**Five-wheel expanding pastry cutter**

**Who and why**
- Home bakers and small cafés cut rolled dough into strips and squares. One wheel and a ruler is slow and gives uneven pieces.
- This hand tool cuts four equal strips in one pass, at a width the cook chooses.

**Use**
- Strip width steplessly adjustable from 15 to 48 mm, by hand, without tools. It must not drift while being fixed.
- Strips alike within 1 mm.
- Dough up to 15 mm thick. Every wheel must cut through to the board.
- Rolled with both hands, sloping 15 to 45 degrees above the table, pushed with up to 60 N in all.
- The set width holds against 30 N pulling outwards on each side.

**Size and mass**
- Closed, it fits a drawer space of 230 x 90 x 65 mm.
- No more than 300 g.

**Care**
- Flour, butter and fruit acid; washed by hand in hot water.
- Wheels can be taken out at home with a hand tool for cleaning or replacement.
- Food contact to Regulation (EC) 1935/2004.

**Look**
- Sits in a traditional kitchen range. The grip must feel good in floury hands.

**Business**
- 50,000 a year.
- Factory cost up to €9, for a shelf price of about €35.

**Maker**
- A mid-sized housewares firm. Between our own shop and regular suppliers we have plastics moulding, woodworking, die casting, machining, presswork, welding, wire and tube forming, cold heading, heat treatment, plating, coating, catalogue hardware and hand assembly.

# The design

**Five wheels that stay equally spaced**

Four strips of 15 to 48 mm put the outer wheels 60 to 192 mm apart. The simplest layout is a rod with sliding wheels and a grip at each end. But the rod stays 192 mm long when the wheels are together, and with two 65 mm grips the tool is 322 mm long; the drawer gives 230. Each wheel would also need setting on its own.

I choose a scissor lattice. Five parallel arms each carry a wheel. Two equal links cross between each pair of arms, and neighbouring crosses share their pins. Each arm has a fixed lower pivot and an upper pin that slides in a slot, so one movement opens all four gaps alike. With link length L between end holes and height h between an arm's pins, the pitch is √(L² − h²).

L = 50 mm would reach 48 mm, but with only 14 mm between the pins, and a short pair of pins cocks in its slots. With L = 57 mm they stand 30.7 mm apart at that width. The slot's end centres lie 19 and 55.5 mm above the pivot. With 0.05 mm of pin play, that gives 12.8 to 53.8 mm of pitch, and the slot ends are the stops.

**Where the hands push**

A single grip on the middle arm would press best on the middle wheel, but it can't pull the frame open and its arm would carry all 60 N. So the two outer arms carry the grips, 30 N each. The wheels share one axle line, so the wrists must supply the balancing moment, and bending in an arm grows from the axle upwards. At a 15 degree slope the moment at the slot's top, 97 mm from the axle, is 30 × cos 15° × 97 = 2.8 N m. An arm 9.5 mm wide all along would have two 2.5 mm webs there. Their section modulus is 5 × 2²/6 = 3.33 mm³, and about 840 MPa at every stroke would tire them in the end. So the outer arms swell to 14 mm beside the slot's top. That leaves two 4.75 mm webs, 6.33 mm³ and about 440 MPa, and still clears the next arm by 1 mm when closed. The worst section is then where the arm enters the ferrule, 9.5 mm wide and 111 mm from the axle, at 3.2 N m and about 510 MPa. One central grip would double that.

Soft stainless would stay bent. I use 2 mm strip of 420, hardened to 52 HRC, which yields at about 1400 MPa. It is soft when formed, so the arm can also make its own axle bearing.

**Holding a thin wheel**

The dough sets a lower limit on the wheel and the 300 g an upper one. A 48 mm wheel leaves 19 mm between the board and the axle eye's underside. Wheels of 55 mm would leave 22.5 mm, but weigh 17 g more in all and bring the tool to 311 g. The disc is 0.8 mm thick, of hardened 420, ground on both sides to 22 degrees included.

On a one-sided stub axle with 0.2 mm of play, a disc that thin could wander about 6 mm at its rim (24 × 0.2/0.8), so it needs guiding on both sides. A separate clevis would add pieces and joints to 250,000 arms a year, which the €9 doesn't favour. Instead the arm's end is forked and curled back into an eye of 6 mm bore. The fork is 4.2 mm wide around the rim and narrows to a 1 mm slit at the hub, which guides the disc with 0.1 mm a side.

The wheel turns on a headed sleeve, closed by an M3 screw. The sleeve is 0.3 mm longer than the arm is wide, so the screw seats on it and can't squeeze the slit shut. A nib on the sleeve lies in the curl's gap and holds it against the screwdriver. Over its heads the axle is 11.8 mm wide, which passes at the 12.8 mm closed pitch.

**Links: stiffness against mass**

With grips only on the outer arms, 18 N a side has to cross the links to reach the three inner wheels. The links bend, and the middle wheel lifts. Stiffness goes with thickness cubed, so I want thick links, while the 300 g limit wants thin ones. Strip of 1.6 mm for links and spacers would save about 9 g, but lose 30% of the stiffness. I take 1.8 mm. Cutting through matters more than a few grams. The links' strip is hard-rolled 301, which needs no hardening and stays flat.

The links lie in two layers behind the arms. Closed, a crossing rivet is only 6.4 mm from an arm's centreline and would hit the arm, so a 1.8 mm spacer at each of the arms' pins holds the links back. The same spacer fills the missing link's place at the outer arms.

**Pins that turn and pins that lock**

A plain rivet would clamp the stack solid. Shoulder rivets leave 0.15 mm of end play, and heading them from 304 wire is cheaper than turning shoulder screws. Pins have 0.1 mm of play in their holes, because loose pins would show as unequal strips.

Arms 2 and 4 have M4 lock screws in place of slider rivets, with wing nuts in front. At 0.8 N m a nut clamps with about 0.8/(0.2 × 0.004) = 1000 N. At a friction of 0.15, the arm's two faces then resist 300 N. Holding 30 N a side takes 4 × 30 × h/pitch: 440 N in all at 15 mm, where h is 55 mm. One nut is too few there; two give 600 N. Each screw's square neck is pressed into its rear link, so one hand can tighten the nut. A wave washer keeps some drag on the frame when the nut is slack.

**Grips**

Moulded grips would survive a dishwasher, but the brief asks for hand washing and a traditional look. Varnished beech needs no mould. The arm enters the wood 9.5 mm wide, as a barbed tang, bedded in epoxy, and a drawn ferrule keeps the neck from splitting. The grips are 30 mm across and overhang the neighbouring arms when closed, so the inner arms end at 64 mm, 5.5 mm below the ferrules.

**Making it at 50,000 a year**

- Arms: pierced, trimmed and curled soft in a progressive die. A 1 mm punch is too frail for 2 mm strip, so the slit is sawn. Then they are hardened between plates to stay flat.
- Links, spacers and slider washers: stamped from strip.
- Wheels: blanked, hardened, then bevelled.
- Rivets, lock screws and sleeves: cold-headed; the sleeves are then drilled and tapped.
- Ferrules: drawn. Handles: turned, then grooved for the tang.
- Bought: M4 wing nuts in plated brass, which don't gall on stainless screws; flat and wave washers; M3 x 5 axle screws.

**Assembly**

Ferrules go on the handles, and the handles on the outer arms. Each loose arm gets its wheel, sleeve and screw while a straight screwdriver still reaches. The lock screws are pressed into their links. The rivets stand heads down in a jig and take rear links, front links, spacers, arms and slider washers in turn. Then the tails are rolled over, and the washers and wing nuts go on.

**Check against the brief**

- Width 15 to 48 mm: met, 12.8 to 53.8 mm. Above about 45 mm, pushing on the handles alone can cock the sliders; the cook then presses the outer arms beside their pivots. That puts the fingers 17.5 mm from the wheels' edges, so a guard or a safer place to press is needed before release.
- No drift while fixing: to be tested.
- Strips within 1 mm: equal by geometry, but missed with play at its worst. In its slit, 10 mm long across the eye, a wheel can lean 0.5 mm either way at the rim (24 × 0.2/10), so neighbouring strips can differ by up to 1.9 mm. The slits must guide the wheels more closely or over a greater length. To be tested under load, where pin play may also break the limit at wide settings.
- Dough 15 mm: met, 19 mm free.
- Every wheel through to the board: missed. I estimate that the middle wheel lifts 0.4 mm at mid-range and 0.7 mm wide open at 5 N a wheel and 45 degrees, and 1.7 and 3 mm at 12 N and 15 degrees, still to be tested. End play adds to it. The cook has to go over the middle again. Before release the push must reach the inner wheels by a stiffer way than these links, so that all five cut through at every width and slope within 60 N.
- 60 N push: met for a single push, 510 against 1400 MPa in the arms, but missed for lasting use. The links see about 660 MPa wide open (55 N × 28.5 mm on 2.4 mm³), which hard-rolled 301 bears once but not at every stroke: that is 330 either side of the mean, more than the 300 reckoned below for the harder steel of the arms. So the stiffer way for the push must also take load off the links. The arms spring an estimated 8 to 10 mm. Each stroke takes them from 0 to 510 MPa, which is 255 either side of the mean. Polished 420 of this hardness should bear about 700 either way for good; I halve that for punched edges and take off 15% for the mean, which leaves about 300. The margin is thin, and an arm that snaps could drop the hand onto the wheels, so endurance at 60 N is to be proved by test before release.
- 30 N outwards: met by calculation only with dry faces and a firm 0.8 N m on both nuts. At 0.5 N m they hold it only from about 18 mm of width up. At 15 mm the four faces need a friction of 0.11 (440 N over 4 × 1000 N), which butter or oil can undercut, so they must be given more grip, such as by knurling. Buttery faces are to be tested.
- Drawer: met, 201 x 81 x 48 mm.
- 300 g: not shown yet; with these links the tool comes to an estimated 294 g: arms 84, links and spacers 78, wheels 52, grips with ferrules 41, and pins, axles and nuts 39. Epoxy and varnish add about 2 g. That leaves 4 g for a stiffer frame; what it adds beyond that must be saved elsewhere. So little is left over for an error in the estimate that the tool is to be weighed.
- Wheels removable: met, but four of the five need an offset screwdriver once the frame is riveted.
- Hand washing and food contact: stainless steel and sealed wood serve them; migration is to be tested, including the plated nuts.
- Look and feel: beech serves them; to be tested with users.
- €9: not costed. Curled eyes, stamped links, headed pins and catalogue hardware serve it.

Heading scatters the rivets' shoulders by about 0.1 mm, so end play will run from 0.05 to 0.25 mm on strip of exact thickness. The tolerance of up to four layers comes on top, so the shoulders must be matched to the measured strip, because a pinched rivet can't be eased. The play that remains still lifts the middle wheel, and the stiffer way for the push must allow for it. The pivots have no bushes and want a drop of food-grade oil.

The model that follows still has the springy links, the loose slits, smooth clamping faces and no finger guard, and can't be released like that.

design.py (build123d, millimetres) builds the pieces and their assembly, and ends with product, the parts list, where each made piece names the folder of its shop programs. Its other words: bodies: what moves as one, the first standing still; joins: how the copies of a body hold; joints: a tree, each at 0 in the pose drawn; stops: copies that meet at the end of a range; loops: pins that close a linkage; rolls: how it runs on the floor; order: each copy with the way it comes from, and how far; show: about six seconds of the product at work; stands: false if it is held, hung or bolted down; comes_out: pulls right out; along: threaded on before the wire is fixed; yearly: how many are made in a year; spec: the ratings, loads, sizes and flows of such a product.

FILE: design.py
"""Five-wheel expanding pastry cutter: five forked arms on a scissor lattice, locked by two wing nuts."""
from math import asin, cos, degrees, radians, sin, tan

from build123d import *


# Lattice. X runs across the tool, Y up the arms from the pivots, Z to the front from the arms' backs.
ARMS = 5
LINK_SPAN = 57  # between a link's end holes
LINK_ANGLE = 46  # as set; the pitch runs from 13 to 54
RAKE = 15  # the arms' slope above the table
PITCH = LINK_SPAN * cos(radians(LINK_ANGLE))
RISE = LINK_SPAN * sin(radians(LINK_ANGLE))
HOLE, PIVOT_HOLE = 4.5, 5.1  # slots and the links' top holes, M4 clearance; the links' other holes
PLAY, END_PLAY = 0.1, 0.15  # of pins in punched holes
GRIP = 0.1  # of press fits
PIN, PIVOT_PIN = HOLE - PLAY, PIVOT_HOLE - PLAY
LINK_W, LINK_T, LINK_END, CORNER_R = 9.5, 1.8, 6.5, 1
SPACER_D, SPACER_T = LINK_W, LINK_T  # lets the cross rivets pass behind the arms
WASHER_D, WASHER_T = 9, 1
STACK = SPACER_T + 2 * LINK_T

# Arms
ARM_W, ARM_T, ARM_TOP, ARM_TOP_R = 9.5, 2, 64, 5.5
SLOT_LOW, SLOT_HIGH = 19, 55.5  # centres of the slot's ends, which are the stops; wide open, the frame is shut by pressing beside the pivots
AXLE_DROP = 41.5
FORK_W, FORK_R, FORK_ROOT, FORK_TAPER, FORK_TIP, FORK_TIP_R = 4.2, 2, 12.5, 30.5, 33.5, 1.2
EYE_BORE = 3 * ARM_T
EYE_CURL = 290
SLIT, SLIT_TOP = 1, 31.5
TANG_L, TANG_TIP, TANG_LEAD = 28, 4, 0.75  # as wide as the arm, which bends most where it enters the wood
BARBS, BARB_PITCH, BARB_LAND, BARB_DEPTH, BARB_R = 2, 6, 2, 0.8, 0.5
SWELL = [(ARM_W / 2, 8, 0), (7, SLOT_HIGH, 5), (ARM_W / 2, 67.5, 5)]  # the outer arms widen beside the slot, so that the push doesn't tire them

# Wheels and axles
WHEEL_D, WHEEL_T, BEVEL, LAND = 48, 0.8, 1.8, 0.1  # the edge is 22 degrees included
AXLE_PLAY = 0.2
SLEEVE_D, SLEEVE_L, SLEEVE_THREAD, SLEEVE_BORE = EYE_BORE - AXLE_PLAY, ARM_W + 0.3, 6.2, 8
NIB_ANGLE, NIB_R, NIB_L, NIB_TURN = 38, 0.4, 3, 41  # a V nib in the curl's gap holds the sleeve against the screwdriver
WHEEL_BORE = SLEEVE_D + AXLE_PLAY
CAP_D, CAP_H, CAP_R = 7, 1, 0.4
SLEEVE_CAP_D = 8
AXLE_M, AXLE_P, AXLE_SCREW_L = 3, 0.5, 5  # ISO M3
CROSS_L, CROSS_W, CROSS_DEPTH, CROSS_SLOPE = 3.2, 0.6, 1.6, 58  # No. 1 cross recess

# Rivets and lock
HEAD_D, HEAD_H, HEAD_R = 8, 1.4, 0.5
EDGE_R, CHAMFER = 0.2, 0.4  # of headed pieces
RELIEF_W, RELIEF_H = 0.7, 0.4  # a V groove sinks the fillet into a rivet's head, so that a square-edged hole clears it
SEAT = 0.5  # the ledge on which a rivet's shoulder bears
TAIL_HOLE, WASHER_BORE = PIVOT_PIN - 2 * SEAT, PIN - 2 * SEAT
TAIL_WALL, TAIL_DEPTH = 0.5, 1.6
FLARE = 1.4
ROLL_H, ROLL_R = 0.45, 0.4
LOCK_M, LOCK_P, LOCK_L = 4, 0.7, 16  # ISO M4
SQUARE, SQUARE_L, SQUARE_R = HOLE + GRIP, LINK_T - 0.2, 0.8  # the neck, pressed into its link so that the screw neither turns nor drops back
LOCK_SHOULDER = STACK + ARM_T / 2
LOCK_BLANK_D, LOCK_THREAD_AT = LOCK_M - 0.65 * LOCK_P, LOCK_SHOULDER + 1.5 * LOCK_P  # the rolled thread's run-out
LOCK_WASHER_BORE, LOCK_WASHER_D, LOCK_WASHER_T = 4.3, 9, 0.8  # ISO 7089 M4
WAVE_T = 0.5  # DIN 137 M4, pressed flat; it keeps some drag on the frame when the nut is slack
NUT_AT = ARM_T + LOCK_WASHER_T + WAVE_T
NUT_D, NUT_TOP_D, NUT_H = 8, 6.5, 3.2  # DIN 315 M4, American form: 17.6 across the wings, 8.6 high
WING, WING_T = [(3, 1, 0), (4, 1, 0), (9.4, 6.6, 1.2), (6.2, 9.3, 1.2), (2.8, NUT_H, 0)], 1.8
NUT_TURNS = 72, 10

# Handles
FERRULE_AT, FERRULE_D, FERRULE_L = 69.5, 16, 7
FERRULE_T, FERRULE_R = 0.5, 1
FERRULE_SLOT = ARM_W + 0.2, ARM_T + 0.3
NECK_D, NECK_CHAMFER = FERRULE_D - 2 * FERRULE_T - 0.2, 1  # with room for epoxy
NECK_L = FERRULE_L - FERRULE_T + 0.3  # the ferrule seats on its bottom, clear of the handle's shoulder
HANDLE_L, HANDLE_D, THROAT_D = 65, 30, 16.5
WAIST_D, WAIST_AT, BELLY_AT = 25, 32.5, HANDLE_L - HANDLE_D / 2
BORE_D, BORE_L, BORE_MOUTH = 6, TANG_L + 3, 7
TANG_SLOT = ARM_W - GRIP, ARM_T  # a groove each side of the bore beds the tang's edges and stops its tip
NECK_AT = FERRULE_AT + FERRULE_T


# Outlines are lists of corners (x, y, radius), which the dies use too.
def outline(corners):
    with BuildSketch() as sketch:
        with BuildLine():
            FilletPolyline([c[:2] for c in corners], radius=[c[2] for c in corners], close=True)
        make_face()
    return sketch.sketch


def both_sides(right):
    return right + [(-x, y, r) for x, y, r in reversed(right) if x]


def round_end(crown, width, radius):
    """A bar's shallow round end, blended into its sides."""
    slope = asin((width / 2 - CORNER_R) / (radius - CORNER_R)) - radians(1)
    apex = crown + radius * (1 / cos(slope) - 1)
    return both_sides([(width / 2, apex - width / 2 * tan(slope), CORNER_R), (0, apex, radius)])


def tang():
    half, tip, side = ARM_W / 2, NECK_AT + TANG_L, []
    for k in range(BARBS, 0, -1):
        start = tip - TANG_TIP - k * BARB_PITCH
        barb = start + BARB_PITCH - BARB_LAND
        side += [(half, start, 0), (half - BARB_DEPTH, barb, BARB_R), (half, barb, 0)]
    return both_sides(SWELL + side + [(half, tip - TANG_TIP, CORNER_R), (half - TANG_LEAD, tip, BARB_R)])


def cap(d):
    return [(0, -CAP_H, 0), (d / 2, -CAP_H, CAP_R), (d / 2, 0, EDGE_R)]


LINK_TOP = round_end(LINK_SPAN / 2 + LINK_END, LINK_W, LINK_END)
LINK_OUTLINE = LINK_TOP + [(-x, -y, r) for x, y, r in LINK_TOP]
INNER_TOP, OUTER_TOP = round_end(ARM_TOP, ARM_W, ARM_TOP_R), tang()
FORK = both_sides([(0, -FORK_TIP, FORK_TIP_R), (FORK_W / 2, -FORK_TAPER, FORK_R), (FORK_W / 2, -FORK_ROOT, FORK_R)])
HEAD = [(0, -HEAD_H, 0), (HEAD_D / 2, -HEAD_H, HEAD_R), (HEAD_D / 2, 0, EDGE_R)]
SLEEVE_END = [(SLEEVE_D / 2, SLEEVE_L, EDGE_R), (0, SLEEVE_L, 0)]

# Each rivet's shoulder, across and long, and the thickness that its tail is clinched on
CROSS_RIVET = PIVOT_PIN, LINK_T + END_PLAY, LINK_T
PIVOT_RIVET = PIVOT_PIN, STACK + END_PLAY, ARM_T
SLIDER_RIVET = PIN, STACK + ARM_T + END_PLAY, WASHER_T


def arm(top):
    with BuildPart() as part:
        with BuildSketch():
            add(outline([(-ARM_W / 2, -AXLE_DROP, 0), (ARM_W / 2, -AXLE_DROP, 0), *top]))
            add(outline(FORK), mode=Mode.SUBTRACT)
            with Locations((0, (SLOT_LOW + SLOT_HIGH) / 2)):
                SlotCenterToCenter(SLOT_HIGH - SLOT_LOW, HOLE, rotation=90, mode=Mode.SUBTRACT)
            Circle(TAIL_HOLE / 2, mode=Mode.SUBTRACT)
        extrude(amount=ARM_T, dir=(0, 0, 1))
        with BuildSketch(Plane.XZ.offset(AXLE_DROP)):  # the end is curled back into an eye
            Rectangle(ARM_W, ARM_T, align=(Align.CENTER, Align.MIN))
        revolve(axis=Axis((0, -AXLE_DROP, -EYE_BORE / 2), (1, 0, 0)), revolution_arc=EYE_CURL)
        with BuildSketch(Plane.XZ.offset(SLIT_TOP)):  # the slit that guides the wheel
            Rectangle(SLIT, 2 * (EYE_BORE + 2 * ARM_T))
        extrude(amount=AXLE_DROP, mode=Mode.SUBTRACT)
    return part.part


def make_inner_arm():
    return arm(INNER_TOP)


def make_outer_arm():
    return arm(OUTER_TOP)


def link_holes(middle):
    return (-LINK_SPAN / 2, PIVOT_HOLE), (0, middle), (LINK_SPAN / 2, HOLE)


def flat_link(middle):
    with BuildPart() as part:
        with BuildSketch():
            add(outline(LINK_OUTLINE))
            for y, d in link_holes(middle):
                with Locations((0, y)):
                    Circle(d / 2, mode=Mode.SUBTRACT)
        extrude(amount=LINK_T)
    return part.part


def make_front_link():
    """The cross rivet is clinched in its middle hole."""
    return flat_link(TAIL_HOLE)


def make_link():
    """It lies behind a front link and turns on the cross rivet's shoulder."""
    return flat_link(PIVOT_HOLE)


def make_lock_link():
    with BuildPart() as part:
        add(make_link())
        with BuildSketch():
            with Locations((0, LINK_SPAN / 2)):
                RectangleRounded(HOLE, HOLE, SQUARE_R)  # takes the lock screw's neck
        extrude(amount=LINK_T, mode=Mode.SUBTRACT)
    return part.part


def ring(bore, d, t):
    with BuildPart() as part:
        with BuildSketch():
            Circle(d / 2)
            Circle(bore / 2, mode=Mode.SUBTRACT)
        extrude(amount=t)
    return part.part


def make_spacer():
    return ring(PIVOT_HOLE, SPACER_D, SPACER_T)


def make_slider_washer():
    return ring(WASHER_BORE, WASHER_D, WASHER_T)


def make_lock_washer():
    return ring(LOCK_WASHER_BORE, LOCK_WASHER_D, LOCK_WASHER_T)


def make_wave_washer():
    return ring(LOCK_WASHER_BORE, LOCK_WASHER_D, WAVE_T)


def revolved(corners):
    with BuildPart() as part:
        with BuildSketch(Plane.XZ):
            add(outline(corners))
        revolve(axis=Axis.Z)
    return part.part


def tail_radius(pin):
    return (pin - PLAY) / 2 - SEAT


def rivet_shank(pin, shoulder):
    relief = [(pin / 2 + RELIEF_W, 0, EDGE_R), (pin / 2, -RELIEF_H, EDGE_R)]
    return HEAD + relief + [(pin / 2, shoulder, 0), (tail_radius(pin), shoulder, 0)]


def rivet_hollow(pin, grip):
    return [(tail_radius(pin) - TAIL_WALL, grip - TAIL_DEPTH, EDGE_R), (0, grip - TAIL_DEPTH, 0)]


def rivet(pin, shoulder, tail):
    r, grip = tail_radius(pin), shoulder + tail
    roll = [(r, grip, 0), (FLARE * r, grip, 0), (FLARE * r, grip + ROLL_H, ROLL_R), (r - TAIL_WALL, grip + ROLL_H, ROLL_R)]
    return revolved(rivet_shank(pin, shoulder) + roll + rivet_hollow(pin, grip))


def make_cross_rivet():
    return rivet(*CROSS_RIVET)


def make_pivot_rivet():
    return rivet(*PIVOT_RIVET)


def make_slider_rivet():
    return rivet(*SLIDER_RIVET)


def screw_tip(d, length):
    return [(d / 2, length - CHAMFER, 0), (d / 2 - CHAMFER, length, 0), (0, length, 0)]


LOCK_STEP = [(PIN / 2, LOCK_SHOULDER, 0), (LOCK_BLANK_D / 2, LOCK_SHOULDER + CHAMFER, 0)]


def make_lock_screw():
    with BuildPart() as part:
        add(revolved([*HEAD, (PIN / 2, 0, 0), *LOCK_STEP, (LOCK_BLANK_D / 2, LOCK_THREAD_AT, 0),
                      (LOCK_M / 2, LOCK_THREAD_AT, 0), *screw_tip(LOCK_M, LOCK_L)]))
        with BuildSketch():
            RectangleRounded(SQUARE, SQUARE, SQUARE_R)
        extrude(amount=SQUARE_L)
    return part.part


def make_wing_nut():
    with BuildPart() as part:
        Cone(NUT_D / 2, NUT_TOP_D / 2, NUT_H, align=(Align.CENTER, Align.CENTER, Align.MIN))
        with BuildSketch(Plane.XZ):
            add(outline(WING))
            mirror(about=Plane.YZ)
        extrude(amount=WING_T / 2, both=True)
        Hole(LOCK_M / 2)
    return part.part


def make_wheel():
    side = [(WHEEL_BORE / 2, WHEEL_T / 2, 0), (WHEEL_D / 2 - BEVEL, WHEEL_T / 2, 0), (WHEEL_D / 2, LAND / 2, 0)]
    return revolved(side + [(r, -z, 0) for r, z, _ in reversed(side)])


def make_axle_sleeve():
    """Longer than the arm is wide, so that the screw seats on it and can't pinch the wheel."""
    r, a = SLEEVE_D / 2, radians(NIB_ANGLE)
    with BuildPart() as part:
        add(revolved([*cap(SLEEVE_CAP_D), (r, 0, 0), *SLEEVE_END]))
        with BuildSketch():
            add(outline([(r * cos(a), -r * sin(a), 0), (r / cos(a), 0, NIB_R), (r * cos(a), r * sin(a), 0)]))
        extrude(amount=NIB_L)
        with Locations((0, 0, SLEEVE_L)):
            Hole(AXLE_M / 2, SLEEVE_THREAD)
            Hole((AXLE_M - AXLE_P) / 2, SLEEVE_BORE)
    return part.part


def make_axle_screw():
    with BuildPart() as part:
        add(revolved(cap(CAP_D) + [(AXLE_M / 2, 0, 0)] + screw_tip(AXLE_M, AXLE_SCREW_L)))
        for plane in (Plane.XZ, Plane.YZ):
            with BuildSketch(plane):
                with Locations((0, -CAP_H)):
                    Trapezoid(CROSS_L, CROSS_DEPTH, CROSS_SLOPE, align=(Align.CENTER, Align.MIN))
            extrude(amount=CROSS_W / 2, both=True, mode=Mode.SUBTRACT)
        with Locations((0, 0, -CAP_H)):
            Cone(CROSS_L / 4, CROSS_W / 2, CROSS_DEPTH, align=(Align.CENTER, Align.CENTER, Align.MIN), mode=Mode.SUBTRACT)
    return part.part


def make_ferrule():
    outside, inside = FERRULE_D / 2, FERRULE_D / 2 - FERRULE_T
    with BuildPart() as part:
        add(revolved([(0, 0, 0), (outside, 0, FERRULE_R + FERRULE_T), (outside, FERRULE_L, 0),
                      (inside, FERRULE_L, 0), (inside, FERRULE_T, FERRULE_R), (0, FERRULE_T, 0)]))
        with BuildSketch():
            RectangleRounded(*FERRULE_SLOT, FERRULE_T / 2)
        extrude(amount=FERRULE_T, mode=Mode.SUBTRACT)
    return part.part


def pear():
    """The handle's three tangent arcs: throat, belly and dome."""
    with BuildLine(mode=Mode.PRIVATE):
        dome = TangentArc((HANDLE_D / 2, BELLY_AT), (0, HANDLE_L), tangent=(0, 1))
        belly = TangentArc(dome @ 0, (WAIST_D / 2, WAIST_AT), tangent=(0, -1))
        throat = TangentArc(belly @ 1, (THROAT_D / 2, NECK_L), tangent=belly % 1)
    return throat, belly, dome


def make_handle():
    arcs = pear()
    with BuildPart() as part:
        with BuildSketch(Plane.XZ):
            with BuildLine():
                Polyline((0, HANDLE_L), (0, 0), (NECK_D / 2 - NECK_CHAMFER, 0), (NECK_D / 2, NECK_CHAMFER),
                         (NECK_D / 2, NECK_L), (THROAT_D / 2, NECK_L))
                add(arcs)
            make_face()
        revolve(axis=Axis.Z)
        with Locations(Rot(180, 0, 0)):
            CounterSinkHole(BORE_D / 2, BORE_MOUTH / 2, BORE_L, 90)
        with BuildSketch():
            Rectangle(*TANG_SLOT)
        extrude(amount=TANG_L, mode=Mode.SUBTRACT)
    return part.part


# Places: the tool stands on its wheels, with the handles raised.
POSE = Pos(0, 0, WHEEL_D / 2) * Rot(RAKE, 0, 0) * Pos(0, AXLE_DROP, EYE_BORE / 2)
X = [(k - ARMS // 2) * PITCH for k in range(ARMS)]
CROSSINGS = [x + PITCH / 2 for x in X[:-1]]
OUTER, INNER, RIVETED, LOCKED = X[::ARMS - 1], X[1:-1], X[::2], X[1::2]
FRONT_LAYER, REAR_LAYER = -SPACER_T - LINK_T, -STACK
FRONT_TURN, REAR_TURN = Rot(0, 0, 90 - LINK_ANGLE), Rot(0, 0, LINK_ANGLE - 90)


def at(x, y, z=0):
    return POSE * Pos(x, y, z)


def axle(x):
    return at(x, -AXLE_DROP, -EYE_BORE / 2)


if __name__ == "__main__":
    outer_arm, inner_arm, spacer, wave_washer = make_outer_arm(), make_inner_arm(), make_spacer(), make_wave_washer()
    front_link, link, lock_link = make_front_link(), make_link(), make_lock_link()
    cross_rivet, pivot_rivet, slider_rivet = make_cross_rivet(), make_pivot_rivet(), make_slider_rivet()
    slider_washer, lock_screw, lock_washer, wing_nut = make_slider_washer(), make_lock_screw(), make_lock_washer(), make_wing_nut()
    wheel, sleeve, screw, ferrule, handle = make_wheel(), make_axle_sleeve(), make_axle_screw(), make_ferrule(), make_handle()
    assembly = Compound(children=[
        *[at(x, 0) * inner_arm for x in INNER],  # Inner arm
        *[at(x, 0) * outer_arm for x in OUTER],  # Outer arm
        *[at(x, RISE / 2, FRONT_LAYER) * FRONT_TURN * front_link for x in CROSSINGS],  # Front link
        *[at(x, RISE / 2, REAR_LAYER) * REAR_TURN * link for x in CROSSINGS[1::2]],  # Link
        *[at(x, RISE / 2, REAR_LAYER) * REAR_TURN * lock_link for x in CROSSINGS[::2]],  # Lock link
        *[at(x, y, -SPACER_T) * spacer for y in (0, RISE) for x in X],  # Spacer
        # At the outer arms a further spacer stands in for the missing link.
        *[at(x, y, FRONT_LAYER) * spacer for x, y in zip(OUTER, (0, RISE))],  # Spacer
        *[at(x, y, REAR_LAYER) * spacer for x, y in zip(OUTER, (RISE, 0))],  # Spacer
        *[at(x, RISE / 2, REAR_LAYER - END_PLAY) * cross_rivet for x in CROSSINGS],  # Cross rivet
        *[at(x, 0, REAR_LAYER - END_PLAY) * pivot_rivet for x in X],  # Pivot rivet
        *[at(x, RISE, REAR_LAYER - END_PLAY) * slider_rivet for x in RIVETED],  # Slider rivet
        *[at(x, RISE, ARM_T) * slider_washer for x in RIVETED],  # Slider washer
        *[at(x, RISE, REAR_LAYER) * REAR_TURN * lock_screw for x in LOCKED],  # Lock screw
        *[at(x, RISE, ARM_T) * lock_washer for x in LOCKED],  # Lock washer
        *[at(x, RISE, NUT_AT - WAVE_T) * wave_washer for x in LOCKED],  # Wave washer
        *[at(x, RISE, NUT_AT) * Rot(0, 0, turn) * wing_nut for x, turn in zip(LOCKED, NUT_TURNS)],  # Wing nut
        *[axle(x) * Rot(0, 90, 0) * wheel for x in X],  # Wheel
        *[axle(x + ARM_W / 2) * Rot(0, -90, 0) * Rot(0, 0, NIB_TURN) * sleeve for x in X],  # Axle sleeve
        *[axle(x + ARM_W / 2 - SLEEVE_L) * Rot(0, 90, 0) * screw for x in X],  # Axle screw
        *[at(x, FERRULE_AT, ARM_T / 2) * Rot(-90, 0, 0) * ferrule for x in OUTER],  # Ferrule
        *[at(x, NECK_AT, ARM_T / 2) * Rot(-90, 0, 0) * handle for x in OUTER],  # Handle
    ])


def point(x, y, z=0):
    return list(at(x, y, z).position)


def way(x, y, z):
    return list(at(x, y, z).position - POSE.position)


def copies(piece, *numbers):
    return [f"{piece}-{n}" for n in numbers]


def made(name, **more):
    return {name: {"folder": name.lower().replace(" ", "_"), **STAINLESS, **more}}


def thread(male, d, pitch, start, end):
    return [{"male": male, "d": d, "pitch": pitch, "from": [0, 0, start], "to": [0, 0, end]}]


def hinge(name, on, moves, x, y, **more):
    return {"name": name, "type": "hinge", "on": on, "moves": moves, "at": point(x, y, FRONT_LAYER), "axis": FRONT, **more}


def opening(rise):
    """How far the links turn against each other until the sliders stand at that height."""
    return 2 * (LINK_ANGLE - degrees(asin(rise / LINK_SPAN)))


HARDENED, HARD_ROLLED = "stainless steel 420", "stainless spring steel 301"
FRONT, BACK, UP, DOWN = way(0, 0, 1), way(0, 0, -1), way(0, 1, 0), way(0, -1, 0)
STAINLESS = {"material": "stainless steel 304", "finish": "stainless steel"}
ARM_COPIES = ["Outer arm-1", *copies("Inner arm", 1, 2, 3), "Outer arm-2"]
REAR_LINKS = ["Lock link-1", "Link-1", "Lock link-2", "Link-2"]
EACH = range(1, ARMS + 1)
GRIPS = {1: "@grip 1", ARMS: "@grip 2"}
SHUT, OPEN = opening(SLOT_HIGH + PLAY / 2), opening(SLOT_LOW - PLAY / 2)
NUT_OFF = 360 * (LOCK_L - STACK - NUT_AT) / LOCK_P
UNLOCKED = {"left nut": 180, "right nut": 180}

# Spacers, washers and the slider rivets are free to spin; each is listed with a piece that it travels with
bodies = {f"arm {k}": [ARM_COPIES[k - 1], f"Pivot rivet-{k}", f"Spacer-{k}", f"Axle sleeve-{k}", f"Axle screw-{k}"] for k in (3, 1, 2, 4, 5)}
bodies["arm 1"] += ["Handle-1", "Ferrule-1", "Spacer-11"]
bodies["arm 5"] += ["Handle-2", "Ferrule-2", "Spacer-14"]

bodies |= {f"front {k}": [f"Front link-{k}", f"Cross rivet-{k}"] for k in EACH[:-1]}
bodies |= {f"rear {k}": [REAR_LINKS[k - 1], f"Spacer-{k + 6}"] for k in EACH[:-1]}
bodies["front 1"] += ["Slider rivet-1", "Slider washer-1", "Spacer-6", "Spacer-13"]
bodies["rear 1"] += ["Lock screw-1", "Lock washer-1", "Wave washer-1"]
bodies["rear 2"] += ["Slider rivet-2", "Slider washer-2"]
bodies["rear 3"] += ["Lock screw-2", "Lock washer-2", "Wave washer-2"]
bodies["rear 4"] += ["Slider rivet-3", "Slider washer-3", "Spacer-12"]
bodies |= {"left nut": ["Wing nut-1"], "right nut": ["Wing nut-2"]} | {f"wheel {k}": [f"Wheel-{k}"] for k in EACH}

product = {
    "name": "Five-wheel expanding pastry cutter",
    "yearly": 50000,

    "pieces": {
        **made("Inner arm", material=HARDENED), **made("Outer arm", material=HARDENED), **made("Wheel", material=HARDENED),
        **made("Front link", material=HARD_ROLLED), **made("Link", material=HARD_ROLLED), **made("Lock link", material=HARD_ROLLED),
        **made("Spacer"), **made("Slider washer"), **made("Ferrule"),
        **made("Cross rivet", set=True), **made("Pivot rivet", set=True), **made("Slider rivet", set=True),
        **made("Lock screw", threads=thread(True, LOCK_M, LOCK_P, LOCK_THREAD_AT, LOCK_L)),
        **made("Axle sleeve", threads=thread(False, AXLE_M, AXLE_P, SLEEVE_L, SLEEVE_L - SLEEVE_THREAD)),
        **made("Handle", material="beech", finish="beech"),
        "Lock washer": {"bought": "ISO7089 M4", **STAINLESS},
        "Wave washer": {"bought": "DIN137 M4", **STAINLESS, "material": HARD_ROLLED},
        "Wing nut": {"bought": "wing nut M4, cold-formed American form, nickel-plated brass", "material": "brass C260", "finish": "nickel",
                     "threads": thread(False, LOCK_M, LOCK_P, 0, NUT_H)},
        "Axle screw": {"bought": "wafer head screw M3x5, cross recess, A2", **STAINLESS, "threads": thread(True, AXLE_M, AXLE_P, 0, AXLE_SCREW_L)},
    },
    "bodies": bodies,
    "joins": [
        *[[f"Pivot rivet-{k}", ARM_COPIES[k - 1], "stake"] for k in EACH],
        *[[f"Cross rivet-{k}", f"Front link-{k}", "stake"] for k in EACH[:-1]],
        *[[f"Slider rivet-{k}", f"Slider washer-{k}", "stake"] for k in (1, 2, 3)],
        *[[f"Lock screw-{k}", f"Lock link-{k}", "press"] for k in (1, 2)],
        *[[f"Axle screw-{k}", f"Axle sleeve-{k}", "glue"] for k in EACH],  # weak food-grade thread locker
        # The tang is driven in with epoxy, which seals the bore, keys into the barbs and beds the ferrule
        *[[f"{piece}-{k}", f"Handle-{k}", "glue"] for piece in ("Ferrule", "Outer arm") for k in (1, 2)],
    ],
    "joints": [
        # The lattice has one freedom: its other hinges follow "spread" through the loops and have its range
        hinge("pivot 3 left", "arm 3", "front 2", X[2], 0),
        hinge("pivot 3 right", "arm 3", "rear 3", X[2], 0),
        hinge("cross 2", "front 2", "rear 2", CROSSINGS[1], RISE / 2),
        hinge("cross 3", "rear 3", "front 3", CROSSINGS[2], RISE / 2),
        # Each nut clamps the slotted arm between washer and spacer as well as the two link ends named
        hinge("spread", "front 2", "rear 1", X[1], RISE, axis=BACK, range=[SHUT, OPEN], after=UNLOCKED, holds_by=["Lock link-1", "Front link-2"]),
        hinge("right lock", "rear 3", "front 4", X[3], RISE, holds_by=["Lock link-2", "Front link-4"]),
        hinge("cross 1", "rear 1", "front 1", CROSSINGS[0], RISE / 2),
        hinge("cross 4", "front 4", "rear 4", CROSSINGS[3], RISE / 2),
        hinge("pivot 1", "rear 1", "arm 1", X[0], 0),
        hinge("pivot 2", "rear 2", "arm 2", X[1], 0),
        hinge("pivot 4", "front 3", "arm 4", X[3], 0),
        hinge("pivot 5", "front 4", "arm 5", X[4], 0),
        *[{"name": nut, "type": "screw", "on": on, "moves": nut, "at": point(x, RISE, ARM_T), "axis": FRONT, "pitch": LOCK_P,
           "range": [0, NUT_OFF], "comes_out": True} for nut, on, x in zip(UNLOCKED, ("rear 1", "rear 3"), LOCKED)],
        *[{"name": f"wheel {k}", "type": "hinge", "on": f"arm {k}", "moves": f"wheel {k}", "at": list(axle(x).position), "axis": [1, 0, 0]}
          for k, x in zip(EACH, X)],
    ],
    "loops": [
        {"between": ["rear 2", "front 3"], "at": point(X[2], RISE, FRONT_LAYER), "axis": FRONT},
        {"between": ["arm 2", "front 1"], "at": point(X[1], 0, FRONT_LAYER), "axis": FRONT},
        {"between": ["arm 4", "rear 4"], "at": point(X[3], 0, FRONT_LAYER), "axis": FRONT},
        *[{"type": "slot", "between": [f"arm {k}", pin], "at": point(x, RISE, ARM_T / 2), "axis": FRONT, "along": UP}
          for k, x, pin in zip(EACH, X, ("front 1", "rear 1", "rear 2", "rear 3", "rear 4"))],
    ],
    "stops": [
        *[{"joint": "spread", "at": end, "between": ["Slider rivet-2", "Inner arm-2"]} for end in (SHUT, OPEN)],  # in all five slots
        *[{"joint": nut, "at": 0, "between": [f"Wing nut-{k}", f"Wave washer-{k}"]} for k, nut in enumerate(UNLOCKED, 1)],
    ],
    "rolls": {"along": [0, 1, 0], "wheels": [[f"wheel {k}", f"Wheel-{k}"] for k in EACH]},
    "order": [
        *[{"group": f"grip {k}", "steps": [{"put": [f"Handle-{k}"]}, {"put": [f"Ferrule-{k}"], "from": DOWN, "travel": 15}]} for k in (1, 2)],
        *[{"group": f"cutter {k}", "steps": [  # each loose arm gets its handle and wheel, with a straight way for the screwdriver
            {"put": [ARM_COPIES[k - 1]]},
            *([{"put": [GRIPS[k]], "from": UP, "travel": 35}] if k in GRIPS else []),
            {"put": [f"Wheel-{k}"], "from": DOWN, "travel": 40},
            {"put": [f"Axle sleeve-{k}"], "from": [1, 0, 0], "travel": 12},
            {"put": [f"Axle screw-{k}"], "from": [-1, 0, 0], "travel": 8}]} for k in EACH],
        *[{"group": f"lock {k}", "steps": [{"put": [f"Lock link-{k}"]}, {"put": [f"Lock screw-{k}"], "from": BACK, "travel": 20}]} for k in (1, 2)],
        # The rivets stand heads down in a jig and pilot each layer; their tails are rolled over once the slider washers lie on.
        {"put": copies("Cross rivet", 1, 2, 3, 4) + copies("Pivot rivet", *EACH) + copies("Slider rivet", 1, 2, 3)},
        *[{"put": layer, "from": FRONT, "travel": 20} for layer in (
            ["@lock 1"], ["@lock 2"], copies("Link", 1, 2) + copies("Spacer", 13, 14),
            copies("Front link", 1, 2, 3, 4) + copies("Spacer", 11, 12), copies("Spacer", *range(1, 11)),
            *[[f"@cutter {k}"] for k in EACH], copies("Slider washer", 1, 2, 3),
            copies("Lock washer", 1, 2), copies("Wave washer", 1, 2), copies("Wing nut", 1, 2))],
    ],
    "show": [
        {"move": UNLOCKED, "seconds": 0.7},
        {"move": {"spread": SHUT}, "seconds": 1.2},
        {"move": {"spread": OPEN}, "seconds": 1.5},
        {"move": {"spread": 0}, "seconds": 0.8},
        {"move": dict.fromkeys(UNLOCKED, 0), "seconds": 0.7},
        {"move": {"roll": -120}, "seconds": 1.6},
    ],
    "stands": False,  # held by both handles
    "spec": {"loads": [{"on": "Handle-2", "newtons": 30, "way": [0, 0, -1]},  # 60 N down in all; the left side is alike
                       {"on": "Wheel-2", "newtons": 12, "way": [0, 0, 1]},  # a wheel's share of it
                       {"on": "Handle-2", "newtons": 30, "way": [1, 0, 0]},  # spreading against the locks
                       {"joint": "right nut", "newton_metres": 0.8}]},
}
